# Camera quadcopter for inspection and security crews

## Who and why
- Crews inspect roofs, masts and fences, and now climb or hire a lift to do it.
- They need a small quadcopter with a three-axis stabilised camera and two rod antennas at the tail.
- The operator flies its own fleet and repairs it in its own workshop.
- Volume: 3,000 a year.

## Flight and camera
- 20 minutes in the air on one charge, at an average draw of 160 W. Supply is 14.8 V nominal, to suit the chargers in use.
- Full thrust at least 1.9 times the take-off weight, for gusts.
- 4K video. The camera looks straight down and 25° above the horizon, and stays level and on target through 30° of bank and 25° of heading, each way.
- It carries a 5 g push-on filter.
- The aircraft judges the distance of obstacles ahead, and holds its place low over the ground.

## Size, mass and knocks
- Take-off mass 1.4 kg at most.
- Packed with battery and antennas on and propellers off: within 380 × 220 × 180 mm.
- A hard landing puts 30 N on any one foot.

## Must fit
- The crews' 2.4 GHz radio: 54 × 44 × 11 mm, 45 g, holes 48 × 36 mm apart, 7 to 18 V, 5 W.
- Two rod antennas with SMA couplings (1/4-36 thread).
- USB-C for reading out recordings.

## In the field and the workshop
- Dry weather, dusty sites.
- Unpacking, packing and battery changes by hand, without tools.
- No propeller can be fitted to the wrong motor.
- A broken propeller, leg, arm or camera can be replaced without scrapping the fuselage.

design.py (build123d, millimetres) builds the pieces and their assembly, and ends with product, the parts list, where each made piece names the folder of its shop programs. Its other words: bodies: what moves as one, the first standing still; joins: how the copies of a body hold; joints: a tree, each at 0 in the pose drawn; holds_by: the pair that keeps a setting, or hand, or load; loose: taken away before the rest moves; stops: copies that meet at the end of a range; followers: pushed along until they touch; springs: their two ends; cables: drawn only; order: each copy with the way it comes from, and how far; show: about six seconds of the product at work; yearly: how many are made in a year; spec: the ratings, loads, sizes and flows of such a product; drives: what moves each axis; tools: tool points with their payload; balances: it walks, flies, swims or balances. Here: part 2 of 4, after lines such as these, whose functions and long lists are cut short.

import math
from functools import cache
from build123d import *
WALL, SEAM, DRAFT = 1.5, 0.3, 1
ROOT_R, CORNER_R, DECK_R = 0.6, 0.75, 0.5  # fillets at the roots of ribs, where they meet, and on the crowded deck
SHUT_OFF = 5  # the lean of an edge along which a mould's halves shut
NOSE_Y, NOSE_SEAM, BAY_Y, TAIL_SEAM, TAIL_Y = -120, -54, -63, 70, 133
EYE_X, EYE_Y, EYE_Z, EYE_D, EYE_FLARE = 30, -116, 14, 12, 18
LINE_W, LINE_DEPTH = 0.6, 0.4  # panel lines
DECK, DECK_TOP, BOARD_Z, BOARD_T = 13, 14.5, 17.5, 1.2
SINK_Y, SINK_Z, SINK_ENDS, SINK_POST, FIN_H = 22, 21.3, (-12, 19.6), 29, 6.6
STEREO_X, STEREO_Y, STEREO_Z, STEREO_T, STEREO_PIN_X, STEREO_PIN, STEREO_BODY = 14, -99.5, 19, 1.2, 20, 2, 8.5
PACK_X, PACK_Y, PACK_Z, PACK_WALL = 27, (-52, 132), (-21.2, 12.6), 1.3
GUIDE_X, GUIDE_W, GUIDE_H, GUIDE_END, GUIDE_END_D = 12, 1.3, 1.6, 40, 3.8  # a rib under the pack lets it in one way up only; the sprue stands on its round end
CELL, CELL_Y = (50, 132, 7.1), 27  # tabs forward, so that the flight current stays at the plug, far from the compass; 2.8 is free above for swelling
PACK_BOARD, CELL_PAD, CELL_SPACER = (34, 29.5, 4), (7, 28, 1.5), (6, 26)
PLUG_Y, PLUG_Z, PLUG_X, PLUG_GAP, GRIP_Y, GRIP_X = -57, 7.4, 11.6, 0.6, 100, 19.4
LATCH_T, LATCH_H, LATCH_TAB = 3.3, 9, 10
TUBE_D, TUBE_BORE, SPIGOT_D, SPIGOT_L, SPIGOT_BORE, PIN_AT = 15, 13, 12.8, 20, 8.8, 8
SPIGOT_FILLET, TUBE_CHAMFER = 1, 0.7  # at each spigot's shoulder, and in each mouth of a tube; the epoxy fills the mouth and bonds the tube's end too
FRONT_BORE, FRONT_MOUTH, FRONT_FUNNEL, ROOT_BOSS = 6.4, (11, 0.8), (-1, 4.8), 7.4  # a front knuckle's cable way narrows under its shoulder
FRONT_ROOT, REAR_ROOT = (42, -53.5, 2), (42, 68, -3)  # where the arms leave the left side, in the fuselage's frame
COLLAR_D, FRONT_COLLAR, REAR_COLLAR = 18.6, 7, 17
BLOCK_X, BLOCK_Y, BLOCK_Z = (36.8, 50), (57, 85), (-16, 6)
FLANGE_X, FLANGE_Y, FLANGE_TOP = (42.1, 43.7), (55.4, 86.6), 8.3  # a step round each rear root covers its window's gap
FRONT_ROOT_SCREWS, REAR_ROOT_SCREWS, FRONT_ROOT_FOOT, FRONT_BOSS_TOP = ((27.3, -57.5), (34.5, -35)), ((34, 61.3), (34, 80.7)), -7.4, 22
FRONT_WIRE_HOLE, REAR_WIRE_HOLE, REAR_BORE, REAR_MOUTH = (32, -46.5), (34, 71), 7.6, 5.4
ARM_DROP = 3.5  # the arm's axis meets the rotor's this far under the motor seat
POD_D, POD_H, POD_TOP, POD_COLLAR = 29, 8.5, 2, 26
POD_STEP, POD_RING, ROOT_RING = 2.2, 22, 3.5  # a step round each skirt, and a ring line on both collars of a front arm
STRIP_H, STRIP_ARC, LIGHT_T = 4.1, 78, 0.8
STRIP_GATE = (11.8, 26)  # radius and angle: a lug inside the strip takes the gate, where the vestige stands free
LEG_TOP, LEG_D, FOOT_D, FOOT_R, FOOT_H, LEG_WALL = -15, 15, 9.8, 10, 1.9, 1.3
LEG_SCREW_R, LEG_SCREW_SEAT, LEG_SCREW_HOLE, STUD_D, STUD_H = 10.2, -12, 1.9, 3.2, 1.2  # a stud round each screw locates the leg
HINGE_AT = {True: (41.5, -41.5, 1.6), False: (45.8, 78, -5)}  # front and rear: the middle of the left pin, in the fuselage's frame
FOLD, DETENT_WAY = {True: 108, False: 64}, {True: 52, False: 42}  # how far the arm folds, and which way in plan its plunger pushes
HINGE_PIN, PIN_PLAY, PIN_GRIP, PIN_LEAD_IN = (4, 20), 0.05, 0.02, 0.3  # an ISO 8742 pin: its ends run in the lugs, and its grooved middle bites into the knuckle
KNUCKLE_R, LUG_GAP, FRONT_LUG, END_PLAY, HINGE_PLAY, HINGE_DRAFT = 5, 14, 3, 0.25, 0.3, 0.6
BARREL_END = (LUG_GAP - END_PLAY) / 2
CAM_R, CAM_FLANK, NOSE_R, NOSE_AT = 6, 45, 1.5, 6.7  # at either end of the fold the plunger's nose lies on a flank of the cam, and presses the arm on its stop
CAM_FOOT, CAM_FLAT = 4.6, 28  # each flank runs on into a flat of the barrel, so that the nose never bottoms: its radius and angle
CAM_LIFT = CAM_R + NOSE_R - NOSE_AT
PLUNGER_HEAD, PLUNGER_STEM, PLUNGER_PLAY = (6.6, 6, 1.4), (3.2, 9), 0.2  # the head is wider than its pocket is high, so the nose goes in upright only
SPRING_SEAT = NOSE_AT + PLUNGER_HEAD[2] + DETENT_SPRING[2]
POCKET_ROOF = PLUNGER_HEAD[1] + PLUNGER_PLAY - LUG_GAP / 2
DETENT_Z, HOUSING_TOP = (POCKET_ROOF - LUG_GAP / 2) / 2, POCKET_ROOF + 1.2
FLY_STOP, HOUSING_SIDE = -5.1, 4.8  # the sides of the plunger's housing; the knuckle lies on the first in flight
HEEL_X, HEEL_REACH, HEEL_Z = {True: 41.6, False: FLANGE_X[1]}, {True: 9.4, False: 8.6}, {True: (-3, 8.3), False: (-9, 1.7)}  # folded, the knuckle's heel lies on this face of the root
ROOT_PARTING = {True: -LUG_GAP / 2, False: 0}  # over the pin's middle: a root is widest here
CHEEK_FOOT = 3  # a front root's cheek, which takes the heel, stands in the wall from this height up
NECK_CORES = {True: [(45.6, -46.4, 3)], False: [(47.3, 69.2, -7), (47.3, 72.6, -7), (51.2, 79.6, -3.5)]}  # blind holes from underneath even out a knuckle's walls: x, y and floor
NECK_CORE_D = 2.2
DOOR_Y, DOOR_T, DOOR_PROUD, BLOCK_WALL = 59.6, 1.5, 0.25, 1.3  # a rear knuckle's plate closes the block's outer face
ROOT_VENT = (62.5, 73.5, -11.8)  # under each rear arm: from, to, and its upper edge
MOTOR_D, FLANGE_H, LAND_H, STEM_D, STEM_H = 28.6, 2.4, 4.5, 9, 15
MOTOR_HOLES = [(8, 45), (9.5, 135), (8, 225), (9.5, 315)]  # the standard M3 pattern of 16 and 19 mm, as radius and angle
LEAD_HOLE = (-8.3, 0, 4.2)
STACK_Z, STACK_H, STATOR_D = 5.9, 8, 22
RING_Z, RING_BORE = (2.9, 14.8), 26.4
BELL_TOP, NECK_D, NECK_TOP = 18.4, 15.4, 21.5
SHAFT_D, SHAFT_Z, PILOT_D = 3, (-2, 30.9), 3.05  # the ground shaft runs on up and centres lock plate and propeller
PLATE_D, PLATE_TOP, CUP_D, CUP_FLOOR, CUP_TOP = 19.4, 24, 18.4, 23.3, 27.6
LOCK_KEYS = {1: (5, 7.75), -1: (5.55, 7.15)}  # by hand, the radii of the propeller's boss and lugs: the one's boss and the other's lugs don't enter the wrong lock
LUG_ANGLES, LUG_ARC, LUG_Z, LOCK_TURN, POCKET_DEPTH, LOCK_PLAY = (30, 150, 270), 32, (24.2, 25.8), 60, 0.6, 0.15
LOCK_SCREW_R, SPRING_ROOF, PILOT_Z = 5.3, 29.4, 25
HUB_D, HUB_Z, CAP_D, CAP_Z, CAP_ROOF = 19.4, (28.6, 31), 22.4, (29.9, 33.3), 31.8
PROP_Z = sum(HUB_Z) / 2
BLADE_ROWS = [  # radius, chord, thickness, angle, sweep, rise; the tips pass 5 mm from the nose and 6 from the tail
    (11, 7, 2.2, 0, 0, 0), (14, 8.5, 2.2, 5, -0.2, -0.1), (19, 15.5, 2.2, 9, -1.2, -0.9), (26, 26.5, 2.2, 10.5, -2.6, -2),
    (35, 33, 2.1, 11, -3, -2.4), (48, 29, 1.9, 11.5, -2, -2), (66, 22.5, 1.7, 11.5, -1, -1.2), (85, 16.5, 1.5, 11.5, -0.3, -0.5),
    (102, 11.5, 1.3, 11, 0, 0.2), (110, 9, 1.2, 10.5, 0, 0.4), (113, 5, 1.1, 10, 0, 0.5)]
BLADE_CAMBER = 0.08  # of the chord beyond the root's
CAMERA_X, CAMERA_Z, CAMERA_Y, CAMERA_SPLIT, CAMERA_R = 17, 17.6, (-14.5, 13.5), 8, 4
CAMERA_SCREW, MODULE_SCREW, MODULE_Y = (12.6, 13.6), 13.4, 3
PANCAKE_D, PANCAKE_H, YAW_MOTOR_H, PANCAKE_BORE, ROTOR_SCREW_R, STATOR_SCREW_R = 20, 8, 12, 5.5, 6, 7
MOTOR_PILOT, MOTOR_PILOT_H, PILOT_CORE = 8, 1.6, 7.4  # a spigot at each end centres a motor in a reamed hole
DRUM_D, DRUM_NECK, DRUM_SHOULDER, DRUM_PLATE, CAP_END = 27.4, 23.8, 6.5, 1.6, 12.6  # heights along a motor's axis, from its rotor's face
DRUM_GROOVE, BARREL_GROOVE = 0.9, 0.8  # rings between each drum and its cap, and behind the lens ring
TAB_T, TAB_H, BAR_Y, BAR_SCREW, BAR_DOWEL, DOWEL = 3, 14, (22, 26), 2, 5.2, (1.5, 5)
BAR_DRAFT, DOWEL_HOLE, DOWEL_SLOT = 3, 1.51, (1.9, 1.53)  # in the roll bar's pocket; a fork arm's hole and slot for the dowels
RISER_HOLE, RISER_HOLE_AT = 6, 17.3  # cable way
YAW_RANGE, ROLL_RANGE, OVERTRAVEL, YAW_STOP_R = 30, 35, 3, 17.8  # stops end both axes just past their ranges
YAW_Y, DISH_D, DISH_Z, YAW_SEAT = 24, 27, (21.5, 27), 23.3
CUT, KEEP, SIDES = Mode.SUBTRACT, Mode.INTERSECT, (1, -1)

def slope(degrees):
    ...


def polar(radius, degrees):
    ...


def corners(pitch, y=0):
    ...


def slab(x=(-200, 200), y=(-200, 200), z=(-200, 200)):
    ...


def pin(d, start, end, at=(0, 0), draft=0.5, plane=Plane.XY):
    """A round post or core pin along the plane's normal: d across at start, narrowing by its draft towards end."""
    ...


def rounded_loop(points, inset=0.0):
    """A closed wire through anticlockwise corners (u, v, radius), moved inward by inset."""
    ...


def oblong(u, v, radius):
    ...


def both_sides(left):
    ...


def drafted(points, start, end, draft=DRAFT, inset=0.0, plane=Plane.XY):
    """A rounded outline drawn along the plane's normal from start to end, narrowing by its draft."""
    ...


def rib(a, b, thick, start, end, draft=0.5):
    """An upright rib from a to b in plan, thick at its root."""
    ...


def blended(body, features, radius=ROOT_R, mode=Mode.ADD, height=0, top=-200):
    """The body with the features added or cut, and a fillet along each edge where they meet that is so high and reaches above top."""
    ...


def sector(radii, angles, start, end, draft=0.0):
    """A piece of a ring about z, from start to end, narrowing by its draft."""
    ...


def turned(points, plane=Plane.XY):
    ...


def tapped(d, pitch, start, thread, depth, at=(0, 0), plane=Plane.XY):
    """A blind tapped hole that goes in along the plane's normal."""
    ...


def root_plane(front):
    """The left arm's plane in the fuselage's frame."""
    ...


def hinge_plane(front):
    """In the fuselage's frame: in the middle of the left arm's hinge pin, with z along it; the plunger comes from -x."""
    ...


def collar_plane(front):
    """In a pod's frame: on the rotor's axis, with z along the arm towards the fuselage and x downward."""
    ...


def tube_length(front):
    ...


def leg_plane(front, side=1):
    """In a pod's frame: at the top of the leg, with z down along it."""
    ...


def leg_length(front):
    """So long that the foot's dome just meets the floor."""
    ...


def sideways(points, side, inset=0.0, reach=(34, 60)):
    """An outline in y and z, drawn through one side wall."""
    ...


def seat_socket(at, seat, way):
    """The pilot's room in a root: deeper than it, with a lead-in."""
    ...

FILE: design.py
# ================================================================ battery
def pack_outline():
    return both_sides([(PACK_X, PACK_Y[0], 2.6), (PACK_X, GRIP_Y, 2.6), (GRIP_X, GRIP_Y, 1), (GRIP_X, PACK_Y[1], 3)])


def pack_room(wall=PACK_WALL):
    rim = PACK_Z[1] - PACK_WALL
    return drafted(pack_outline(), rim + 1, PACK_Z[0] + wall, 0.55, wall)


def pack_latch(side):
    """Squeezed inward with 9 N by finger and thumb, which then draw the pack by the ridges; its barb has a lead-in, and the front pads press it against the tail wall."""
    outer, catch, rim, end = PACK_X - 1.4, TAIL_Y - WALL - 0.23, PACK_Z[1] - PACK_WALL, TAIL_Y + LATCH_TAB
    ridges = [(outer + rise, end - back + run, 0.25) for back in (7.6, 4.8, 2) for rise, run in ((0, -0.3), (0.9, 0.2), (0.9, 1.2), (0, 1.7))][:-2]
    plan = [(outer - LATCH_T, GRIP_Y - 1, 0.3), (outer, GRIP_Y - 1, 0.3), (outer, catch - 8, 3), (PACK_X + 1.7, catch - 0.8, 0.4), (PACK_X + 1.7, catch, 0.2), (outer, catch, 0.3),
            *ridges, (outer + 0.9, end, 0.6), (outer - LATCH_T, end, 0.6)]
    latch = drafted(plan, rim, rim - LATCH_H, 0.55)
    return latch if side > 0 else latch.mirror(Plane.YZ)


def plug_notch():
    """Holds the plug at its floor; the plug's flanges cover its leaning sides."""
    x, low = PLUG_X + 0.05, PLUG_Z - 4
    sides = Wire.make_polygon([(side * (x + rise * slope(SHUT_OFF)), PACK_Y[0] + 3, low + rise) for side, rise in ((1, 0), (1, 25), (-1, 25), (-1, 0))])
    return Solid.extrude(Face(sides), (0, -30, 0))


def cell_stops(side):
    """Stops for all four cells; the front one is braced to the wall, and the protection board stands between the braces."""
    inner, thick, wall, top = PACK_BOARD[0] / 2 + 0.6, 1.7, PACK_X - 0.2, PACK_FLOOR + 4 * CELL[2]
    front, back, ahead = CELL_Y - CELL[1] / 2 - CELL_PAD[2], CELL_Y + CELL[1] / 2 + 0.5, PACK_Y[0] + 0.2
    angle = [(inner, ahead, 0.3), (inner + thick, ahead, 0.3), (inner + thick, front - thick, CORNER_R), (wall, front - thick, 0.3), (wall, front, 0.3), (inner, front, 0.5)]
    stops = [drafted(outline, PACK_FLOOR - 0.5, top, 0.5) for outline in (angle, oblong((inner - 0.3, wall), (back, back + thick), 0.5))]
    return stops if side > 0 else [stop.mirror(Plane.YZ) for stop in stops]


def case_room():
    room = blended(pack_room(), [stop for side in SIDES for stop in cell_stops(side)], CORNER_R, CUT, 20)
    return room.fillet(ROOT_R, room.edges().group_by(Axis.Z)[0])


def make_battery_case():
    rim = PACK_Z[1] - PACK_WALL
    with BuildPart() as case:
        add(drafted(pack_outline(), rim, PACK_Z[0], 0.55))
        fillet(case.faces().sort_by(Axis.Z)[0].edges(), 1)
        add([pack_latch(side) for side in SIDES])
        fillet([e for e in case.edges(Select.NEW) if e.bounding_box().size.Z > LATCH_H - 1 and abs(e.center().X) < PACK_X - LATCH_T], CORNER_R)  # each latch bends about this corner
        add([rib((GUIDE_X, PACK_Y[0] + 1.5), (GUIDE_X, GUIDE_END), GUIDE_W, PACK_Z[0], PACK_Z[0] - GUIDE_H, 2), pin(GUIDE_END_D, PACK_Z[0], PACK_Z[0] - GUIDE_H, (GUIDE_X, GUIDE_END), 2)])
        add([case_room(), plug_notch()], mode=CUT)
    return case.part


def make_battery_lid():
    """Bonded all round with acrylic adhesive, on its rim and its tongue."""
    rim = PACK_Z[1] - PACK_WALL
    with BuildPart() as lid:
        add(drafted(pack_outline(), rim, PACK_Z[1] - 0.7, 0))
        add(Solid.make_loft([Plane.XY.offset(PACK_Z[1] - drop) * rounded_loop(pack_outline(), inset) for drop, inset in ((0.7, 0), (0, 0.7))], ruled=True))  # the bevel rides in under the pads
        add(drafted(pack_outline(), rim, rim - 1.2, 0, PACK_WALL + 0.1))  # the tongue locates it
        add(drafted(pack_outline(), rim, rim - 2, 0, PACK_WALL + 1.2), mode=CUT)
        add(slab((-PLUG_X - 3, PLUG_X + 3), (-60, -44), (0, rim)), mode=CUT)
    return lid.part


# ================================================================ metal and boards inside the fuselage
def sink_section():
    fins = [(k * 4.6 + du, z) for k in range(5, -6, -1) for du, z in ((0.7, 1.6), (0.5, FIN_H), (-0.5, FIN_H), (-0.7, 1.6))]
    half = SINK_POST + 2.5
    return [(-half, 0), (half, 0), (half, 1.6), *fins, (-half, 1.6)]


def make_heat_sink():
    with BuildPart() as sink:
        with BuildSketch(Plane.XZ.offset(-SINK_ENDS[1])):
            Polygon(*sink_section(), align=None)
        extrude(amount=SINK_ENDS[1] - SINK_ENDS[0], dir=(0, -1, 0))
        with Locations([(side * SINK_POST, 0, 1.6) for side in SIDES]):
            Hole(1.25)
    return sink.part


STEREO_BAR = dict(foot=(22.5, -95.5), web_y=-107.6, web_x=36, radius=1.5)


def stereo_web():
    """The left half of the web's edge as (x, z), from its middle to the bend. It is arched over the frame's tongue and the dampers.
    The camera lies in a notch: its floor sets height and roll, its sides the base."""
    (foot_x, _), _, web_x, _ = STEREO_BAR.values()
    half, floor, top = STEREO_BODY / 2 + 0.03, EYE_Z - STEREO_BODY / 2, EYE_Z + 2.5
    notch = [(EYE_X + half, top), (EYE_X + half, floor), (EYE_X - half, floor), (EYE_X - half, top)]
    return [(9, DECK_TOP + 0.4), (23, floor - 1.8), (web_x - 1, floor - 1.8), (web_x, floor - 0.8), (web_x, top), *notch, (foot_x, top)]


STEREO_HOLES = [(side * x, d) for side in SIDES for x, d in ((STEREO_X, 2.5), (STEREO_PIN_X, STEREO_PIN))]


def make_stereo_bar():
    """An angle of sheet; its origin is under its foot, on the fuselage's middle."""
    (foot_x, foot_y), web_y, _, r = STEREO_BAR.values()
    left = [(x, z - STEREO_Z) for x, z in stereo_web()] + [(foot_x, -r)]
    with BuildPart() as bar:
        with BuildSketch(Plane.YZ):
            with BuildLine():
                FilletPolyline((foot_y, STEREO_T / 2), (web_y + STEREO_T / 2, STEREO_T / 2), (web_y + STEREO_T / 2, -r - 0.5), radius=r + STEREO_T / 2)
            trace(line_width=STEREO_T)
        extrude(amount=foot_x, both=True)
        with BuildSketch(Plane.XZ.offset(-web_y)):
            Polygon(*left, *[(-x, z) for x, z in reversed(left)], align=None)
        extrude(amount=-STEREO_T)
        for x, d in STEREO_HOLES:
            with Locations((x, STEREO_Y, STEREO_T)):
                Hole(d / 2)
    return bar.part


def make_board(size, holes, hole_d=2.4, thick=BOARD_T):
    with BuildPart() as board:
        with BuildSketch():
            RectangleRounded(*size, 2)
            with Locations(corners(holes)):
                Circle(hole_d / 2, mode=CUT)
        extrude(amount=thick)
    return board.part


LIGHT_R, LIGHT_BACK = 12.6, -2.6


def make_light_board():
    with BuildPart() as board:
        with BuildSketch():
            Circle(LIGHT_R)
            with Locations((LIGHT_BACK, 0)):
                Rectangle(30, 30, align=(Align.MAX, Align.CENTER), mode=CUT)
            for angle in (-90, 0, 90):  # notches round the pod's studs
                SlotCenterPoint(polar(LIGHT_R, angle), polar(LEG_SCREW_R, angle), STUD_D + 0.1, mode=CUT)
        extrude(amount=LIGHT_T)
    return board.part


# ================================================================ arms, pods and legs
def spigot(plane, start):
    """Is bonded into an arm tube of 13 mm bore; it leaves its shoulder in a fillet, and its end has a lead-in."""
    r, end = SPIGOT_D / 2, start + SPIGOT_L
    tip = r - SPIGOT_L * slope(0.55)
    return turned([(0, start - 1), (r + SPIGOT_FILLET + 0.05, start - 1), (r + SPIGOT_FILLET + 0.05, start), (r, start, SPIGOT_FILLET), (tip, end - 0.6), (tip - 0.4, end), (0, end)], plane)


def ring_line(radius, along):
    """A fine V groove, as points of a turned outline."""
    return [(radius, along - LINE_W / 2), (radius - LINE_W / 2, along), (radius, along + LINE_W / 2)]


def pin_hole(plane, along):
    """For the pin that keeps a tube from twisting, drilled from underneath"""
    return pin(2.05, 1.5, 9, draft=0, plane=Plane(plane.from_local_coords((0, 0, along)), z_dir=plane.x_dir))


def level_plane(plane, along):
    """Through that point of an arm's axis, but level: the slide that cores the arm's cable way runs so."""
    return Plane(plane.from_local_coords((0, 0, along)), x_dir=(0, 0, -1), z_dir=(plane.z_dir.X, plane.z_dir.Y, 0))


def both_ways(outline, level, ends, plane=Plane.XY):
    """An outline that narrows by its draft from a mould's parting to both ends."""
    return [drafted(outline, level, end, HINGE_DRAFT, plane=plane) for end in ends]


def in_hinge(front, at):
    """A place in the fuselage's plan, in the hinge's frame."""
    return tuple(hinge_plane(front).to_local_coords(Vector(*at)))[:2]


def hinge_slot(outline, heights=(-LUG_GAP / 2, LUG_GAP / 2)):
    """In a hinge's frame: a room of that plan, whose floor and roof open towards +x for the mould's slide."""
    (low, high), run = heights, 60
    wedge = [(-KNUCKLE_R + u, z + way * u * slope(HINGE_DRAFT)) for u, z, way in ((run, low, -1), (run, high, 1), (-run, high, 1), (-run, low, -1))]
    return (drafted(outline, low - 2, high + 2, 0) & Solid.extrude(Face(Wire.make_polygon([(u, -run, z) for u, z in wedge])), (0, 2 * run, 0))).solid()


def knuckle_room(radius, corner, heights=(-LUG_GAP / 2, LUG_GAP / 2)):
    """Between a root's lugs: it clears the cam ahead of the plunger, and that radius towards the aft screw."""
    mouth, side = -CAM_R - HINGE_PLAY, FLY_STOP - 3
    return hinge_slot([(30, side, 0.5), (30, radius + 30 * slope(HINGE_DRAFT), 0.5), (mouth, radius - 0.05, corner), (mouth, side, 0.5)], heights)


def plunger_pocket():
    """In a hinge's frame: for the plunger's head and the spring, with a hole behind that guides the stem."""
    half, plane = (PLUNGER_HEAD[0] + PLUNGER_PLAY) / 2, Plane.YZ
    pocket = drafted(oblong((-half, half), (-LUG_GAP / 2, POCKET_ROOF), 0.4), -KNUCKLE_R, -SPRING_SEAT, HINGE_DRAFT, plane=plane)
    mouth = drafted(oblong((-half, half), (-LUG_GAP / 2, POCKET_ROOF), 0.4), -KNUCKLE_R, 0, 0, plane=plane)
    stem = pin(PLUNGER_STEM[0] + PLUNGER_PLAY, -SPRING_SEAT, -NOSE_AT - PLUNGER_HEAD[2] - PLUNGER_STEM[1] - CAM_LIFT - 0.4, (0, DETENT_Z), HINGE_DRAFT, plane)
    return [pocket, mouth, stem]


def make_plunger():
    """Its origin is the middle of its nose, which points to +z and runs along y; greased, as is the cam"""
    (wide, high, thick), (stem, length) = PLUNGER_HEAD, PLUNGER_STEM
    with BuildPart() as plunger:
        add(drafted(oblong((-wide / 2, wide / 2), (-high / 2, high / 2), 0.6), 0, -thick, 0))
        add(pin(2 * NOSE_R, -high / 2, high / 2, draft=0, plane=Plane.XZ) & slab(z=(0, 5)))
        add(pin(stem, -thick, -thick - length))
        chamfer(plunger.faces().sort_by(Axis.Z)[0].edges(), 0.4)
    return plunger.part


def cam_barrel(front, level):
    """In a hinge's frame: the barrel from the parting down, with the land that lifts the plunger between the two ends of the fold."""
    touch = Vector(-NOSE_AT, 0) + polar(NOSE_R - (level - DETENT_Z) * slope(HINGE_DRAFT), CAM_FLANK)
    flank, middle = Vector(*polar(1, CAM_FLANK + 90)), 180 - FOLD[front] / 2
    foot, crest = [touch + flank * (math.sqrt(touch.dot(flank) ** 2 + r**2 - touch.length**2) - touch.dot(flank)) for r in (CAM_FOOT, CAM_R)]
    near = [Vector(*polar(KNUCKLE_R, 180 + CAM_FLAT)), foot, crest]
    far = [Vector(*polar(p.length, 2 * middle - math.degrees(math.atan2(p.Y, p.X)))) for p in near]
    with BuildSketch(Plane.XY.offset(level)) as plan:
        with BuildLine():
            Polyline(near)
            ThreePointArc(crest, polar(CAM_R, middle), far[2])
            Polyline(far)
            ThreePointArc(far[0], polar(KNUCKLE_R, middle + 180), near[0])
        make_face()
        fillet([plan.vertices().sort_by_distance(corner)[0] for corner in (*near[1:], *far[1:])], 0.4)
    face = plan.sketch.face()
    return Solid.extrude_taper(face if face.normal_at().Z < 0 else -face, Vector(0, 0, -BARREL_END - level), HINGE_DRAFT)

def knuckle_core(front, level, reach, upper=None):
    """The barrel with its cam, the heel, and a web to the arm whose outline goes on through the points of reach; over the parting it may have another, upper outline."""
    (x, y, z), hinge = HINGE_AT[front], hinge_plane(front)
    web = [(0, 0, 0.3), (-4.2, -2, 0.3), (-CAM_R, FLY_STOP + 1, 0.6), *reach]
    core = [pin(2 * KNUCKLE_R, level - z, BARREL_END, draft=HINGE_DRAFT, plane=hinge), hinge * cam_barrel(front, level - z)]
    core += [drafted(outline, level - z, end, HINGE_DRAFT, plane=hinge) for outline, end in ((web, -BARREL_END), (upper or web, BARREL_END))]
    heel = both_ways(oblong((HEEL_X[front], HEEL_X[front] + 5), (y + 1, y + HEEL_REACH[front]), 0.5), level, HEEL_Z[front])
    return core + [solid.rotate(Axis((x, y, z), (0, 0, 1)), -FOLD[front]) for solid in heel]


def neck_cores(front):
    return [pin(NECK_CORE_D, floor, floor - 12, (x, y), -HINGE_DRAFT) for x, y, floor in NECK_CORES[front]]


def pin_bore(front, d, mouth):
    """For the hinge's pin, which comes from underneath and finds a lead-in so far below its middle."""
    r, wide = d / 2, d / 2 + PIN_LEAD_IN
    return turned([(0, -LUG_GAP), (wide, -LUG_GAP), (wide, -mouth), (r, PIN_LEAD_IN - mouth), (r, LUG_GAP), (0, LUG_GAP)], hinge_plane(front))


def front_knuckle_bore(reach=0.0):
    """A mouth that lets the wires pass over the plunger's housing, and a funnel, then a bore that is centred at the shoulder; reach carries the mouth on inward."""
    arm, (wide, narrow), (d, forward) = root_plane(True), FRONT_FUNNEL, FRONT_MOUTH
    mouth, bore = level_plane(arm, -6).offset(wide + 6), level_plane(arm, FRONT_COLLAR).offset(narrow - FRONT_COLLAR)
    funnel = Solid.make_loft([mouth * Pos(0, -forward) * Wire.make_circle(d / 2), bore * Wire.make_circle(FRONT_BORE / 2)], ruled=True)
    return funnel.fuse(pin(d, 0, -16 - reach, (0, -forward), -0.6, mouth), pin(FRONT_BORE, 0, SPIGOT_L - 2, draft=0.6, plane=bore))


def front_spigot_bore(reach=0.0):
    """Cored from the spigot's end and centred there; its cone leads the wires into the narrower bore."""
    r, end = SPIGOT_BORE / 2, 5 + reach
    return turned([(0, -8), (1.2, -8), (r, -2), (r + (end + 2) * slope(0.6), end), (0, end)], level_plane(root_plane(True), FRONT_COLLAR + SPIGOT_L - 3))


def make_front_knuckle(side=1, drilled=True):
    """The arm's round collar; its barrel stands in the corner behind it"""
    arm, hinge, level = root_plane(True), hinge_plane(True), FRONT_ROOT[2]
    stop = FLY_STOP + (level - hinge.origin.Z + LUG_GAP / 2) * slope(HINGE_DRAFT)  # its draft lies flat on the housing's
    with BuildPart() as knuckle:
        add(turned([(0, -10), (COLLAR_D / 2, -10), *ring_line(COLLAR_D / 2, ROOT_RING), (COLLAR_D / 2, FRONT_COLLAR, 1), (0, FRONT_COLLAR)], arm))
        add(Part() + both_ways(oblong((-30, 10), (-40, stop), 1), level - hinge.origin.Z, (-15, 15), hinge), mode=KEEP)
        add(knuckle_core(True, level, [(-CAM_R, FLY_STOP - 1.5, 0.3), (-3, -9.5, 0.3), (2.2, -8.4, 1), (0.4, -3, 0.3)]))
        add(spigot(arm, FRONT_COLLAR))
        add([front_knuckle_bore(), front_spigot_bore(), *neck_cores(True)], mode=CUT)
        if drilled:
            add([pin_hole(arm, FRONT_COLLAR + PIN_AT), pin_bore(True, HINGE_PIN[0] - PIN_GRIP, BARREL_END)], mode=CUT)
        if side < 0:
            mirror(about=Plane.YZ, mode=Mode.REPLACE)
    return knuckle.part


def front_root_rooms():
    """In the hinge's frame: the cam turns in the lower half only, which leaves room for the cheek above it."""
    step = CHEEK_FOOT - HINGE_AT[True][2]
    return [knuckle_room(CAM_R + HINGE_PLAY, CAM_R + 0.2, (-LUG_GAP / 2, step)), knuckle_room(KNUCKLE_R + HINGE_PLAY, KNUCKLE_R + 0.2)]


def plunger_housing(front, foot):
    """Runs from the lugs back to the root's front screw."""
    (x, y), back = in_hinge(front, (FRONT_ROOT_SCREWS if front else REAR_ROOT_SCREWS)[0]), -SPRING_SEAT - 0.8
    tail = [(x, y + 2, 0.3), (x, y - 2.5, 0.3), (back, FLY_STOP, 1)] if front else [(back - 2.7, 2, 1), (back - 2.7, FLY_STOP, 0.3)]
    return both_ways([(-KNUCKLE_R, FLY_STOP, 0.3), (-KNUCKLE_R, HOUSING_SIDE, 0.3), (back, HOUSING_SIDE, 1), *tail], ROOT_PARTING[front], (foot - HINGE_AT[front][2], HOUSING_TOP), hinge_plane(front))


def root_bosses(front, ends):
    return [pin(ROOT_BOSS, HINGE_AT[front][2] + ROOT_PARTING[front], end, at, HINGE_DRAFT) for at in (FRONT_ROOT_SCREWS if front else REAR_ROOT_SCREWS) for end in ends]


def make_front_root(side=1, drilled=True):
    """Two bosses, the plunger's housing between them, and a fork whose lugs stand in the wall"""
    hinge, (pin_x, pin_y, pin_z), (x, y), r = hinge_plane(True), HINGE_AT[True], FRONT_ROOT_SCREWS[1], KNUCKLE_R - 0.05
    floor, high, back = ROOT_PARTING[True], LUG_GAP / 2 + FRONT_LUG, -CAM_R - 2.4
    lug = [(back, -r, 1), (r, -r, r - 0.1), (r, r * slope(45 - DETENT_WAY[True] / 2), r - 0.1)]
    web = [(*in_hinge(True, at), radius) for at, radius in (((x + 3.5, pin_y + r), 0.8), ((x + 3.3, y + 0.4), 0.3), ((x - 3, y - 0.2), 0.5), ((x - 3.7, pin_y + 0.5), 3))]
    with BuildPart() as root:
        add(both_ways([*lug, *web, (back, 4, 3)], floor, (FRONT_ROOT_FOOT - pin_z, high), hinge))
        add(drafted([*lug, (*in_hinge(True, (pin_x - 2.2, pin_y + r)), 1), (back, HOUSING_SIDE - 0.3, 1)], floor, -high, HINGE_DRAFT, plane=hinge))
        add(plunger_housing(True, FRONT_ROOT_FOOT))
        add(root_bosses(True, (FRONT_ROOT_FOOT, DECK)))
        add(drafted(oblong((x, HEEL_X[True]), (pin_y + 2, pin_y + HEEL_REACH[True]), 0.5), CHEEK_FOOT, pin_z + high, HINGE_DRAFT))
        for solid in (*front_root_rooms(), *plunger_pocket()):
            add(hinge * solid, mode=CUT)
        for seat, way in ((DECK, -1), (FRONT_ROOT_FOOT, 1)):
            add([solid for at in FRONT_ROOT_SCREWS for solid in (pin(2.95, seat, (DECK + FRONT_ROOT_FOOT) / 2, at, 0.55), seat_socket(at, seat, way))], mode=CUT)
        if drilled:
            add(pin_bore(True, HINGE_PIN[0] + PIN_PLAY, high), mode=CUT)
        if side < 0:
            mirror(about=Plane.YZ, mode=Mode.REPLACE)
    return root.part


def rear_knuckle_bore(reach=0.0):
    """Centred at the shoulder, and narrower between the lugs; reach carries it on outward."""
    wide, narrow, end = REAR_BORE / 2, REAR_MOUTH / 2, SPIGOT_L + 1 + reach
    return turned([(0, -22), (narrow - 0.15, -22), (narrow, -10), (wide, -6), (wide + (end + 6) * slope(0.6), end), (0, end)], level_plane(root_plane(False), REAR_COLLAR))


def make_rear_knuckle(side=1, drilled=True):
    """The arm's collar, on a plate that closes the block's outer face."""
    arm, level, (pin_x, pin_y, pin_z), face = root_plane(False), REAR_ROOT[2], HINGE_AT[False], BLOCK_X[1] + DOOR_PROUD
    (vent_front, vent_back, vent_top), gap = ROOT_VENT, BLOCK_WALL + HINGE_PLAY
    reach = [(-CAM_R, FLY_STOP, 0.2), (-10.5, FLY_STOP, 0.5), *[(*in_hinge(False, at), 0.5) for at in ((face - 1, 65), (face - 0.2, 66), (face - 0.2, pin_y))]]
    upper = [(0, 0, 0.3), *[(*in_hinge(False, at), 0.3) for at in ((pin_x + 0.6, pin_y - 4.7), (face - 0.2, pin_y - 5.6), (face - 0.2, pin_y))]]  # the wires wrap round the bare barrel
    with BuildPart() as knuckle:
        add(turned([(0, 3), (8.3, 3), (8, REAR_COLLAR, 0.4), (0, REAR_COLLAR)], arm))
        add([slab(x=(0, face - 1)), slab(x=(0, face - 0.15), z=(pin_z + LUG_GAP / 2 - HINGE_PLAY, 30))], mode=CUT)
        add(both_ways(oblong((face - DOOR_T, face), (DOOR_Y, vent_back), 0.4), level, (BLOCK_Z[0] + gap, BLOCK_Z[1] - gap)))
        add(drafted([(vent_front - 0.3, -20, 0.5), (vent_back + 5, -20, 0.5), (vent_back + 5, vent_top, 0.5), (vent_front, vent_top, 0.8)], face - 3, face + 1, 0, plane=Plane.YZ), mode=CUT)
        add(knuckle_core(False, level, reach, upper))
        add(spigot(arm, REAR_COLLAR))
        add([rear_knuckle_bore(), *neck_cores(False)], mode=CUT)
        if drilled:
            add([pin_hole(arm, REAR_COLLAR + PIN_AT), pin_bore(False, HINGE_PIN[0] - PIN_GRIP, BARREL_END)], mode=CUT)
        if side < 0:
            mirror(about=Plane.YZ, mode=Mode.REPLACE)
    return knuckle.part


def rear_root_rooms():
    """In the hinge's frame: between the lugs; beside the plunger's housing, out to the block's thin walls; and over the housing, for the wires."""
    pin_z, inner = HINGE_AT[False][2], BLOCK_Y[0] + BLOCK_WALL
    corners = [(39.2, inner), (BLOCK_X[1] - 3, inner), (BLOCK_X[1] - 1.6, DOOR_Y - HINGE_PLAY), (60, DOOR_Y - HINGE_PLAY)]
    beside_housing = [(30, FLY_STOP + 0.4, 0.5), (-14.6, FLY_STOP - 0.1, 0.6), *[(*in_hinge(False, at), 0.6) for at in corners], (30, -30, 0.5)]
    over_housing = [(0, FLY_STOP - 1, 0.5), (0, 3, 0.5), (-18, 2.8, 1), (-15, -3.6, 1), (-13, FLY_STOP - 1, 0.5)]
    return [knuckle_room(KNUCKLE_R + HINGE_PLAY, 3.6), hinge_slot(beside_housing, (BLOCK_Z[0] + BLOCK_WALL - pin_z, BLOCK_Z[1] - BLOCK_WALL - pin_z)), hinge_slot(over_housing, (HOUSING_TOP, LUG_GAP / 2))]


def make_rear_root(side=1, drilled=True):
    """The block is the hinge's housing; its aft corner is rounded about the pin, whose end shows in its top"""
    (low, high), (inner, outer), (front, back), (pin_x, pin_y, pin_z) = BLOCK_Z, BLOCK_X, BLOCK_Y, HINGE_AT[False]
    lug, step, (boss_x, _), level = outer - pin_x, FLANGE_X[1] - 0.6, REAR_ROOT_SCREWS[0], pin_z + ROOT_PARTING[False]
    outside = [(outer, front, 2), (outer, pin_y + lug, lug), (FLANGE_X[0] - 1.2, pin_y + lug, 1), (FLANGE_X[0] - 1.2, front, 1)]
    in_window = [(step, front, 0.2), (step, back, 0.2), (inner, back, 0.5), (boss_x, back - 2, 0.5), (inner, pin_y - 3, 1), (inner, front + 5.5, 1), (boss_x, front + 2, 0.5), (inner, front, 0.5)]
    with BuildPart() as root:
        add(both_ways(outside, level, BLOCK_Z))
        chamfer(root.faces().sort_by(Axis.Z)[-1].edges(), 0.5)
        add(both_ways(in_window, level, BLOCK_Z))
        add([solid & sideways(oblong(FLANGE_Y, (-30, FLANGE_TOP), 2.5), 1) for solid in both_ways(oblong(FLANGE_X, FLANGE_Y, 0.6), level, (low, FLANGE_TOP))])
        add(plunger_housing(False, low + 2.6))
        add(root_bosses(False, BLOCK_Z))
        for solid in (*rear_root_rooms(), *plunger_pocket()):
            add(hinge_plane(False) * solid, mode=CUT)
        add([solid for at in REAR_ROOT_SCREWS for solid in (pin(3.1, low, high, at, 0.55), seat_socket(at, low, 1), seat_socket(at, high, -1))], mode=CUT)
        if drilled:
            add(pin_bore(False, HINGE_PIN[0] + PIN_PLAY, pin_z - low), mode=CUT)
        if side < 0:
            mirror(about=Plane.YZ, mode=Mode.REPLACE)
    return root.part


def make_tube(front):
    length = tube_length(front)
    with BuildPart() as tube:
        with BuildSketch():
            Circle(TUBE_D / 2)
            Circle(TUBE_BORE / 2, mode=CUT)
        extrude(amount=length)
        chamfer(tube.edges().filter_by(GeomType.CIRCLE).sort_by(SortBy.RADIUS)[:2], TUBE_CHAMFER)
        add([pin_hole(Plane.XY, z) for z in (PIN_AT, length - PIN_AT)], mode=CUT)
    return tube.part


def pod_collar(front):
    return turned([(0, 8), (9, 8), (8.1, 18), *ring_line(7.9, POD_RING) * front, (7.75, POD_COLLAR, 0.2), (0, POD_COLLAR)], collar_plane(front))


def pod_bore(front):
    return pin(SPIGOT_BORE + 0.5, 12, 1.5 - POD_COLLAR, plane=level_plane(collar_plane(front), POD_COLLAR + SPIGOT_L / 2))


def strip_sector(play=0.0):
    """The light's window: the outward arc of the skirt, open below."""
    edge, lean = polar(POD_D / 2 - 0.8, STRIP_ARC)[0] + play, 6 * slope(2)
    top = STRIP_H - POD_H - play
    return drafted([(edge - lean, top - 6, 0.2), (20, top - 6, 0.2), (20, top, 0.2), (edge, top, 0.5)], -20, 20, 0, plane=Plane.XZ)


def pod_skirt():
    return turned([(0, 0), (POD_D / 2 - 0.25, 0), (POD_D / 2 - 0.22, -POD_STEP), (POD_D / 2 - 0.02, -POD_STEP), (POD_D / 2, -ARM_DROP), (POD_D / 2 - 0.25, -POD_H), (0, -POD_H)])


def pod_room():
    return pin(26, -POD_H - 1, -POD_TOP, draft=0.7)


def make_pod(front, drilled=True):
    boss_end = LIGHT_T * front - POD_H  # in front, the light board is clamped under the bosses
    with BuildPart() as pod:
        add(pod_collar(front))
        add([pin(POD_D + 0.8, 0, 6, draft=-DRAFT), pin(POD_D - 0.5, -POD_H, -15, draft=-DRAFT)], mode=CUT)  # clear of the motor and the leg's dish
        add(pod_skirt())
        add(spigot(collar_plane(front), POD_COLLAR))
        add(pod_room(), mode=CUT)
        if front:
            add(strip_sector(), mode=CUT)
        for angle in (-90, 0, 90):  # bosses for the leg's screws
            add([pin(4.5, -1, boss_end, polar(LEG_SCREW_R, angle), 0.6), pin(STUD_D, boss_end, -POD_H - STUD_H, polar(LEG_SCREW_R, angle))])
            add(rib(polar(LEG_SCREW_R, angle), polar(13.8, angle), 2.6, -1, boss_end + 0.5 if angle else STRIP_H - POD_H + 0.3))
        add([pin(1.5, -POD_H - STUD_H, -1.2, polar(LEG_SCREW_R, a)) for a in (-90, 0, 90)], mode=CUT)
        with BuildSketch():
            Circle(4.4)
            SlotCenterPoint((LEAD_HOLE[0] / 2, 0), LEAD_HOLE[:2], 4.6)
            with Locations([polar(*hole) for hole in MOTOR_HOLES]):
                Circle(1.7)
        extrude(amount=-POD_TOP, mode=CUT)
        add(pod_bore(front), mode=CUT)
        if drilled:
            add(pin_hole(collar_plane(front), POD_COLLAR + PIN_AT), mode=CUT)
    return pod.part


def make_light_strip():
    with BuildPart() as strip:
        add(pin(POD_D - 0.6, -POD_H, STRIP_H - POD_H, draft=DRAFT))
        add(pin(25.9, -POD_H - 1, 0, draft=0.7), mode=CUT)
        add(Rot(0, 0, STRIP_GATE[1]) * rib((STRIP_GATE[0] - 0.9, 0), (POD_D / 2 - 1, 0), 1.8, STRIP_H - POD_H, STRIP_H - POD_H - 1.25, DRAFT))
        add(strip_sector(0.05), mode=KEEP)
    return strip.part


def leg_screws(front, side):
    """One outward, one on the side that the leg leans away from"""
    return [polar(LEG_SCREW_R, 0), polar(LEG_SCREW_R, -math.copysign(90, leg_plane(front, side).z_dir.Y))]


def leg_dish(inset=0.0):
    r, rise = POD_D / 2 - 0.3 - inset, 3 * bool(inset)
    return turned([(0, rise - POD_H), (r + rise * slope(17), rise - POD_H), (r - (5.9 - inset) * slope(17), LEG_TOP + 0.6 + inset, 4.6 - inset), (0, LEG_TOP + inset)])


def leg_screw_plane(front, side, at):
    return Plane((*at, LEG_SCREW_SEAT - 1), z_dir=leg_plane(front, side).z_dir)


def leg_bore(front, side=1):
    length, r = leg_length(front), FOOT_D / 2 - LEG_WALL
    return turned([(0, -12), (LEG_D / 2 - LEG_WALL - 0.2, -12), (LEG_D / 2 - LEG_WALL - 0.4, 2), (r + 0.06, length - 6), (r, length + 1), (0, length + 1)], leg_plane(front, side))


def stud_seat(at):
    """Drilled upright: the seat of the pod's stud, and the screw's hole"""
    r, hole, floor = STUD_D / 2 + 0.05, LEG_SCREW_HOLE / 2, -POD_H - STUD_H - 0.1
    return turned([(0, -POD_H), (r, -POD_H), (r, floor), (hole, floor - (r - hole) * slope(31)), (hole, LEG_SCREW_SEAT), (0, LEG_SCREW_SEAT)], Plane((*at, 0)))


def make_leg(front, side=1, drilled=True):
    axis, length = leg_plane(front, side), leg_length(front)
    with BuildPart() as leg:
        add(leg_dish())
        add(pod_collar(front) & pin(POD_D - 0.8, -POD_H, -15, draft=DRAFT))  # carries the arm's collar on into the dish
        add(turned([(0, -3), (LEG_D / 2 + 0.2, -3), (LEG_D / 2, 2.6), (LEG_D / 2 - 0.3, 2.6), (FOOT_D / 2, length, 0.4), (0, length)], axis))
        add(leg_dish(LEG_WALL), mode=CUT)
        for at in leg_screws(front, side):
            well = leg_screw_plane(front, side, at)
            add(pin(6.4, 5, -7, plane=well) & leg_dish(0.5) & slab(z=(-20, -POD_H)))
            add(pin(4.45, 12, -3, plane=well) & slab(z=(-20, LEG_SCREW_SEAT)), mode=CUT)
            if drilled:
                add(stud_seat(at), mode=CUT)
        add(leg_bore(front, side), mode=CUT)
    return leg.part


def make_foot():
    r, plug = FOOT_D / 2 - 0.2, FOOT_D / 2 - LEG_WALL + 0.2  # the soft plug is 0.4 over its bore
    rim = FOOT_H - FOOT_R + math.sqrt(FOOT_R**2 - r**2)
    with BuildPart() as foot:
        with BuildSketch(Plane.XZ):
            with BuildLine():
                Polyline((0, FOOT_H), (0, 0), (plug - 1.6, 0), (plug - 1.4, -4.5), (plug - 0.4, -4.5), (plug, -3), (plug, 0), (r, 0), (r, rim))
                RadiusArc((r, rim), (0, FOOT_H), -FOOT_R)
            make_face()
        revolve(axis=Axis.Z)
    return foot.part


# ================================================================ rotors; all about the middle of the motor seat
BEARING = (3, 7, 3)  # 683
BELL_VENTS = [polar(10.3, 30 + 60 * k) for k in range(6)]
LOCK_SCREWS = [polar(LOCK_SCREW_R, angle + LOCK_TURN) for angle in LUG_ANGLES]  # one in each of the lock's entry slots
LOCK_SPRING = (0.8, 7, SPRING_ROOF - CUP_FLOOR, 8.3)  # wire, outside, fitted and free length; hidden, and drawn as the tube that its coils fill
CLIP_GROOVE = (2.3, -0.95, -0.3)  # for DIN 6799 2.3


BEARING_SEAT, SHAFT_SEAT = BEARING[1] - 0.012, SHAFT_D - 0.03  # both are press fits
BASE_BORE, BELL_RIM, BELL_ROOF, VENT_D = 6, 14, 16.2, 3.5
BELL_BOSS = [(2.1, STEM_H), (3.5, STEM_H + 0.5)]  # radius and underside: the first step bears on the bearing's inner ring
BELL_ROOM_R = 12.2


def motor_base_profile():
    """The outside from the stem's end down, the underside's edge, and the bore from below, as (radius, z)."""
    r, seat, stem, bore = MOTOR_D / 2, BEARING_SEAT / 2, STEM_D / 2, BASE_BORE / 2
    outside = [(stem - 0.3, STEM_H), (stem, STEM_H - 0.3), (stem, STACK_Z), (stem + 0.7, STACK_Z), (stem + 0.7, LAND_H), (12.4, LAND_H), (12.4, FLANGE_H), (r - 0.3, FLANGE_H), (r, FLANGE_H - 0.3)]
    inside = [(seat + 0.2, 0), (seat, 0.2), (seat, BEARING[2]), (bore, BEARING[2]), (bore, STEM_H - BEARING[2]), (seat, STEM_H - BEARING[2]), (seat, STEM_H - 0.2), (seat + 0.2, STEM_H)]
    return outside, [(r, 0.3), (r - 0.3, 0)], inside


def make_motor_base():
    with BuildPart() as base:
        with BuildSketch(Plane.XZ):
            Polygon(*sum(motor_base_profile(), []), align=None)
        revolve(axis=Axis.Z)
        with Locations([(*polar(*hole), LAND_H) for hole in MOTOR_HOLES]):
            Hole(1.5)
        with Locations((*LEAD_HOLE[:2], LAND_H)):
            Hole(LEAD_HOLE[2] / 2)
    return base.part


def bell_profile():
    """The skirt that the magnet ring is bonded to, then the top with its neck, as (radius, z)."""
    r, skirt, neck = MOTOR_D / 2, RING_BORE / 2 - 0.02, NECK_D / 2
    return ([(skirt - 0.2, BELL_RIM), (skirt, BELL_RIM + 0.2), (skirt, RING_Z[1]), (r, RING_Z[1])],
            [(r, BELL_TOP - 0.6), (r - 0.6, BELL_TOP), (neck, BELL_TOP), (neck, NECK_TOP - 0.3), (neck - 0.3, NECK_TOP)])


def make_bell():
    with BuildPart() as bell:
        with BuildSketch(Plane.XZ):
            Polygon((0, BELL_RIM), *sum(bell_profile(), []), (0, NECK_TOP), align=None)
        revolve(axis=Axis.Z)
        add(pin(2 * BELL_ROOM_R, BELL_RIM, BELL_ROOF, draft=0), mode=CUT)
        add([pin(2 * r, z, BELL_ROOF, draft=0) for r, z in BELL_BOSS])
        with Locations((0, 0, NECK_TOP)):
            Hole(SHAFT_SEAT / 2)
        with Locations([(x, y, BELL_TOP) for x, y in BELL_VENTS]):
            Hole(VENT_D / 2)
        with Locations([(*at, NECK_TOP) for at in LOCK_SCREWS]):
            Hole(0.8)
    return bell.part


def make_stator():
    """Twelve wound teeth"""
    with BuildPart() as stator:
        with BuildSketch(Plane.XY.offset(STACK_Z)):
            Circle(STATOR_D / 2)
            Circle(STATOR_D / 2 - 0.7, mode=CUT)
            with PolarLocations(STATOR_D / 2, 12, 15):
                Rectangle(3, 1.3, mode=CUT)
            with PolarLocations(8, 12):
                Rectangle(5.2, 1.5)
            Circle(5.9)
            Circle(STEM_D / 2 + 0.02, mode=CUT)
        extrude(amount=STACK_H)
        for k in range(12):
            add(Rot(0, 0, 30 * k) * drafted(oblong((-1.45, 1.45), (STACK_Z - 0.9, STACK_Z + STACK_H + 0.9), 1.1), 6.3, 10, 0, plane=Plane.YZ))
    return stator.part


def make_magnet_ring():
    """A steel flux ring."""
    with BuildPart() as ring:
        add(turned([(RING_BORE / 2, RING_Z[0]), (MOTOR_D / 2 - 0.3, RING_Z[0]), (MOTOR_D / 2, RING_Z[0] + 0.3), (MOTOR_D / 2, RING_Z[1]), (RING_BORE / 2, RING_Z[1])]))
        with BuildSketch(Plane.XY.offset(STACK_Z - 0.1)):
            with PolarLocations(STATOR_D / 2 + 0.3, 14):
                Rectangle(2, 4.2, align=(Align.MIN, Align.CENTER))
        extrude(amount=STACK_H)
    return ring.part


def make_shaft():
    r, (groove, low, high), (bottom, top) = SHAFT_D / 2, CLIP_GROOVE, SHAFT_Z
    return turned([(0, bottom), (r - 0.2, bottom), (r, bottom + 0.2), (r, low), (groove / 2, low), (groove / 2, high), (r, high), (r, top - 0.3), (r - 0.3, top), (0, top)])


def lock_tracks(hand):
    """Under each ledge: the way from the entry slot, and the pocket, which ends at the wall that drives the propeller. Both are open below, for the mould."""
    (boss, reach), half = LOCK_KEYS[hand], LUG_ARC / 2 + 1
    radii, slot_edge = (boss + LOCK_PLAY - 0.3, reach + LOCK_PLAY), LOCK_TURN - half - 7
    return [solid for angle in LUG_ANGLES for solid in (
        sector(radii, (angle, angle + hand * (slot_edge + 1)), LUG_Z[1] - POCKET_DEPTH, NECK_TOP, -0.6),
        sector(radii, (angle - half, angle + half), LUG_Z[1], NECK_TOP, -0.6))]


def lock_slots(hand):
    """Where the lugs go in."""
    (boss, reach), half = LOCK_KEYS[hand], LUG_ARC / 2 + 2
    return [sector((boss - 1, reach + LOCK_PLAY), (angle + hand * (LOCK_TURN - half - 6), angle + hand * (LOCK_TURN + half)), CUP_FLOOR, CUP_TOP, -0.6) for angle in LUG_ANGLES]


def make_lock_plate(hand):
    """The propeller's twist lock: a cup with three ledges. The propeller is pushed down and turned against the motor's sense, so that its drag holds it at the end walls."""
    r, cup, bore, spigot_r, pilot = PLATE_D / 2, CUP_D / 2, LOCK_KEYS[hand][0] + LOCK_PLAY, LOCK_SPRING[1] / 2 - LOCK_SPRING[0] + 0.1, PILOT_D / 2
    spigot_top = CUP_FLOOR + 0.8  # 0.2 over the spring's bore: the end coil opens and grips it
    with BuildPart() as plate:
        add(turned([(pilot + 0.3, NECK_TOP), (r - 0.3, NECK_TOP), (r, NECK_TOP + 0.4), (r, PLATE_TOP, 0.3), (cup + 0.05, PLATE_TOP), (cup, CUP_TOP, 0.3), (bore + 0.35, CUP_TOP), (bore + 0.05, CUP_TOP - 0.3), (bore, CUP_FLOOR),
                    (spigot_r, CUP_FLOOR), (spigot_r, spigot_top - 0.2), (spigot_r - 0.2, spigot_top), (pilot, spigot_top), (pilot, NECK_TOP + 0.3)]))
        add([*lock_slots(hand), *lock_tracks(hand)], mode=CUT)
        add([turned([(0, NECK_TOP), (0.9, NECK_TOP), (0.9, CUP_FLOOR - 0.6), (1.5, CUP_FLOOR), (0, CUP_FLOOR)], Plane((*at, 0))) for at in LOCK_SCREWS], mode=CUT)
    return plate.part


def root_notch(low, high, play=0.0):
    """Where the blades' roots pass through the cap's skirt."""
    half = BLADE_ROWS[0][1] / 2 + 0.1 + play
    return slab((-20, 20), (-half, half), (low, high))


def make_hub_cap():
    """Covers the windows in the propeller's hub, and carries no load."""
    r, (low, high), seat = CAP_D / 2, CAP_Z, HUB_Z[1]
    with BuildPart() as cap:
        add(turned([(0, CAP_ROOF), (5.6, CAP_ROOF), (6, seat), (HUB_D / 2 + 0.1, seat), (HUB_D / 2 + 0.15, low), (r, low), (r - 0.1, high - 0.7, 0.8), (8.8, high - 0.6), (8.4, high), (6.6, high),
                    (6.3, high - 0.35), (5.4, high - 0.35), (5.1, high), (1.6, high), (1.3, high - 0.4), (0, high - 0.4)]))
        add(root_notch(low, seat, 0.3), mode=CUT)
    return cap.part


def blade_plane(row, hand):
    radius, _, _, angle, sweep, rise = row
    return Plane(Plane.YZ.offset(radius).location * Location((sweep * hand, PROP_Z + rise, 0), (0, 0, angle * hand)))


def blade_camber(chord):
    return BLADE_CAMBER * max(chord - BLADE_ROWS[0][1], 0)


def blade_section(row, hand):
    """A cambered section with its leading edge towards hand."""
    chord, thick = row[1:3]
    points = []
    for k in range(12):
        u, v = polar(1, 30 * k)
        points.append((u * hand * chord / 2, math.copysign(abs(v) ** 0.75, v) * thick / 2 * (0.95 + 0.15 * u) + blade_camber(chord) * (1 - u * u)))
    return blade_plane(row, hand) * Wire([Edge.make_spline([Vector(*p) for p in points], periodic=True, parameters=list(range(13)))])


def lug_windows(hand):
    """Over each lug, for the steel that forms its bearing face"""
    (boss, reach), half = LOCK_KEYS[hand], LUG_ARC / 2 + 1
    return [sector((boss - 0.2, reach + 0.1), (angle - half, angle + half), LUG_Z[1], HUB_Z[1], -0.6) for angle in LUG_ANGLES]


def make_propeller(hand, drilled=True):
    """Blades, hub and lugs are one moulding, balanced on its reamed bore. hand: 1 turns anticlockwise from above, -1 clockwise."""
    (boss, reach), (low, high), r = LOCK_KEYS[hand], HUB_Z, HUB_D / 2
    sleeve, pocket = LOCK_SPRING[1] / 2 - LOCK_SPRING[0] - 0.1, LOCK_SPRING[1] / 2 + 0.1
    blade = Solid.make_loft([blade_section(row, hand) for row in [(7, *BLADE_ROWS[0][1:]), *BLADE_ROWS]])
    with BuildPart() as propeller:
        add(turned([(0, PILOT_Z), (sleeve - 0.05, PILOT_Z), (sleeve, SPRING_ROOF), (pocket, SPRING_ROOF), (pocket + 0.06, LUG_Z[0]), (boss - 0.05, LUG_Z[0]), (boss, low), (r - 0.05, low), (r, PROP_Z), (r - 0.05, high), (0, high)]))
        add([blade, blade.rotate(Axis.Z, 180)])
        add([sector((boss - 0.5, reach), (angle - LUG_ARC / 2, angle + LUG_ARC / 2), *LUG_Z) for angle in LUG_ANGLES])
        add(lug_windows(hand), mode=CUT)
        if drilled:
            add(turned([(0, PILOT_Z), (PILOT_D / 2 + 0.3, PILOT_Z), (PILOT_D / 2, PILOT_Z + 0.3), (PILOT_D / 2, high), (0, high)]), mode=CUT)
        else:
            add(pin(PILOT_D - 0.55, PILOT_Z, SPRING_ROOF, draft=DRAFT), mode=CUT)
    return propeller.part


# ================================================================ gimbal
# Drums are built about their motor's axis: z from the rotor's face outward, x along the tab.
STATOR_SCREWS = [polar(STATOR_SCREW_R, a) for a in (60, 180, 300)]

DRUM_RIM, DRUM_END, TAB_Z = 0.6, PANCAKE_H + DRUM_PLATE, (DRUM_SHOULDER - TAB_T, DRUM_SHOULDER)
DRUM_PARTING, IDLER = sum(TAB_Z) / 2, (6, 10, 3, 3)  # a flanged bearing MF106, and the height of its seat
BAR_X, BAR_WEB, BAR_FLATS, IDLER_SEAT = CAMERA_X + TAB_Z[0], 1.8, PANCAKE_D - 0.4, IDLER[1] - 0.01


def drum_body():
    r, neck, step = DRUM_D / 2, DRUM_NECK / 2, DRUM_SHOULDER - DRUM_GROOVE
    return turned([(0, DRUM_RIM), (r - 0.7, DRUM_RIM), (r - 0.15, DRUM_RIM + 0.6), (r, DRUM_PARTING), (r - 0.02, step), (r - DRUM_GROOVE, step), (r - DRUM_GROOVE - 0.02, DRUM_SHOULDER), (neck + 0.05, DRUM_SHOULDER), (neck - 0.05, DRUM_END, 0.5), (0, DRUM_END)])


def motor_room(grow=0.0):
    return turned([(0, -1), (12.2 + grow, -1), (11.85 + grow, 4.9 + grow), (10.5 + grow, 4.9 + grow), (10.3 + grow, PANCAKE_H + grow, 0.5), (0, PANCAKE_H + grow)])


def idler_room(grow=0.0):
    boss = IDLER[1] / 2 + 1.6 - grow
    return turned([(0, IDLER[3] - grow), (boss, IDLER[3] - grow), (boss + 0.1, 2.1 - grow), (10.1 + grow, 2.1 - grow), (10.5 + grow, DRUM_END + 1), (0, DRUM_END + 1)])


def cable_slot(inner=9):
    return drafted(oblong((inner, 16), (-1.8, 1.8), 0.6), -1, TAB_Z[0], 3)


def make_fork_arm(motor, drilled=True):
    """The left arm holds the pitch motor, the right one the idler bearing; two dowels on the roll bar line each up, one in a hole and one in a slot."""
    seat = MOTOR_PILOT if motor else IDLER_SEAT
    with BuildPart() as arm:
        add(drum_body())
        add(drafted([(8, -TAB_H / 2 - 1, 1), (BAR_Y[0] - 3, -TAB_H / 2, 8), (BAR_Y[1], -TAB_H / 2, 0.8), (BAR_Y[1], TAB_H / 2, 0.8), (BAR_Y[0] - 3, TAB_H / 2, 8), (8, TAB_H / 2 + 1, 1)], *TAB_Z, 0))
        add([motor_room() if motor else idler_room(), cable_slot(9 if motor else 7)], mode=CUT)
        add(pin(seat if drilled else seat - 0.6, -1, DRUM_END, draft=0), mode=CUT)
        if drilled:
            add([pin(1.8, 0, DRUM_END, at, 0) for at in STATOR_SCREWS * motor + [(sum(BAR_Y) / 2, side * BAR_SCREW) for side in SIDES]], mode=CUT)
            with BuildSketch():
                with Locations((sum(BAR_Y) / 2, BAR_DOWEL)):
                    Circle(DOWEL_HOLE / 2)
                with Locations((sum(BAR_Y) / 2, -BAR_DOWEL)):
                    SlotOverall(*DOWEL_SLOT, rotation=90)
            extrude(amount=DRUM_END, mode=CUT)
    return arm.part


def cap_notch():
    """The cables leave the roll motor here"""
    return drafted(oblong((5, 30), (-2.6, 2.6), 0.6), DRUM_SHOULDER, CAP_END - 1.2, SHUT_OFF)


def make_cap(notch=False):
    r, low = DRUM_D / 2 - 0.5, DRUM_SHOULDER + 0.2
    with BuildPart() as cap:
        add(turned([(0, CAP_END - 1.2), (10.2, CAP_END - 1.2), (10.4, DRUM_END), (DRUM_NECK / 2 + 0.05, DRUM_END), (DRUM_NECK / 2 + 0.12, low), (r, low), (r - 0.1, DRUM_END + 0.9), (r - 1.6, CAP_END),
                    (8.6, CAP_END), (8.35, CAP_END - 0.25), (8.1, CAP_END), (0, CAP_END)]))
        if notch:
            add(cap_notch(), mode=CUT)
    return cap.part


def make_roll_bar(drilled=True):
    """Joins the fork's arms behind the camera; z runs from its front face to the roll motor"""
    thick = BAR_Y[1] - BAR_Y[0]
    floor = thick - BAR_WEB
    with BuildPart() as bar:
        with BuildSketch():
            RectangleRounded(2 * BAR_X, TAB_H, 0.8)
            Circle(PANCAKE_D / 2)
            Rectangle(2 * BAR_X + 1, BAR_FLATS, mode=KEEP)  # a flat for the gate
        extrude(amount=thick)
        add([drafted(oblong((5.5 - BAR_X, BAR_X - 5.5), (1.5 - TAB_H / 2, TAB_H / 2 - 1.5), 1), 0, floor, BAR_DRAFT), pin(PANCAKE_D - 3, 0, floor, draft=BAR_DRAFT)], mode=CUT)
        add(pin(MOTOR_PILOT, 0, thick, draft=0) if drilled else pin(PILOT_CORE, 0, thick, draft=BAR_DRAFT), mode=CUT)
        if drilled:
            add([pin(1.8, 0, thick, (0, side * ROTOR_SCREW_R), 0) for side in SIDES], mode=CUT)
            add([tapped(1.6, 0.35, 0, 3.7, 4.5, plane=Plane((i * BAR_X, j * BAR_SCREW, thick / 2), z_dir=(-i, 0, 0))) for i in SIDES for j in SIDES], mode=CUT)
            seat = DOWEL[0] / 2 - 0.005
            add([turned([(0, 0), (seat, 0), (seat, 3.2), (0, 3.2 + seat * slope(31))], Plane((i * BAR_X, j * BAR_DOWEL, thick / 2), z_dir=(-i, 0, 0))) for i in SIDES for j in SIDES], mode=CUT)
    return bar.part


DISH = Plane((YAW_SEAT, 0, YAW_Y - BAR_Y[1]), x_dir=(0, 1, 0), z_dir=(1, 0, 0))  # the yaw rotor's face, in the roll drum's frame


def dish_room():
    return turned([(0, -4), (PILOT_CORE / 2, -4), (PILOT_CORE / 2, 0), (11.6, 0, 0.6), (12.2, DISH_Z[1] - YAW_SEAT + 1), (0, DISH_Z[1] - YAW_SEAT + 1)], DISH)


YAW_LUG_W, YAW_PEG_D, ROLL_LUG_R = 3, 2.6, (12.3, 13.5)


def roll_stop():
    """A lug under the roll drum, which the roll bar's lower edge meets"""
    half = 90 - ROLL_RANGE - OVERTRAVEL - math.degrees(math.asin(TAB_H / 2 / ROLL_LUG_R[0]))
    return sector(ROLL_LUG_R, (180 - half, 180 + half), DRUM_RIM + 0.7, -1.6, 2)


def yaw_stop():
    """A lug behind the dish, which swings between two pegs of the bracket"""
    return drafted(oblong((YAW_SEAT - 0.5, DISH_Z[1] - 0.6), (-YAW_LUG_W / 2, YAW_LUG_W / 2), 0.6), DISH.origin.Z + DISH_D / 2 - 0.8, DISH.origin.Z + YAW_STOP_R + 1, 1.5)


def make_yaw_arm(drilled=True):
    low, high = (z - YAW_SEAT for z in DISH_Z)
    underside = [(DISH_Z[0] + 25 * slope(0.8), DRUM_PARTING - 25), (40, DRUM_PARTING - 25), (40, DRUM_PARTING + 25), (DISH_Z[0] + 25 * slope(0.8), DRUM_PARTING + 25), (DISH_Z[0], DRUM_PARTING)]
    with BuildPart() as arm:
        add(turned([(0, low - 0.3), (DISH_D / 2 - 1.1, low - 0.3), (DISH_D / 2, low + 1), (DISH_D / 2, high), (0, high)], DISH))
        with BuildSketch(Plane.XZ):
            Polygon(*underside, align=None)
        extrude(amount=20, both=True, mode=KEEP)
        add(drum_body())
        add(drafted(oblong((8, DISH_Z[0] + 1), (-7.5, 7.5), 0.5), *TAB_Z, 0))  # the riser and the roll drum
        add([motor_room(), cable_slot(), dish_room(), pin(PILOT_CORE, 0, DRUM_END, draft=0)], mode=CUT)
        add([roll_stop(), yaw_stop()])
        add(pin(RISER_HOLE, 0, DRUM_END, (RISER_HOLE_AT, 0), 0), mode=CUT)
        if drilled:
            add([pin(1.8, 0, DRUM_END, at, 0) for at in STATOR_SCREWS], mode=CUT)
            add([pin(1.8, -3, 1, (side * ROTOR_SCREW_R, 0), 0, DISH) for side in SIDES], mode=CUT)
            add([pin(MOTOR_PILOT, 0, DRUM_END, draft=0), pin(MOTOR_PILOT, -3, 1, draft=0, plane=DISH)], mode=CUT)
    return arm.part


# The camera's pieces are built with z along the lens, forward from the pitch axis, and y up.
CAMERA_OUTLINE = oblong((0.4 - CAMERA_X, CAMERA_X - 0.4), (-CAMERA_Z, CAMERA_Z), CAMERA_R + 1)
BACK_SCREWS = [(side * CAMERA_SCREW[0], side * CAMERA_SCREW[1]) for side in SIDES]
CAMERA_WALL, CAMERA_INNER_DRAFT = 1.4, 1.5


def camera_room(wall=CAMERA_WALL):
    room = drafted(CAMERA_OUTLINE, -CAMERA_SPLIT - 1, -CAMERA_Y[0] - wall, CAMERA_INNER_DRAFT, wall - 0.1)
    return room.fillet(CAMERA_R - wall, room.faces().sort_by(Axis.Z)[-1].edges())
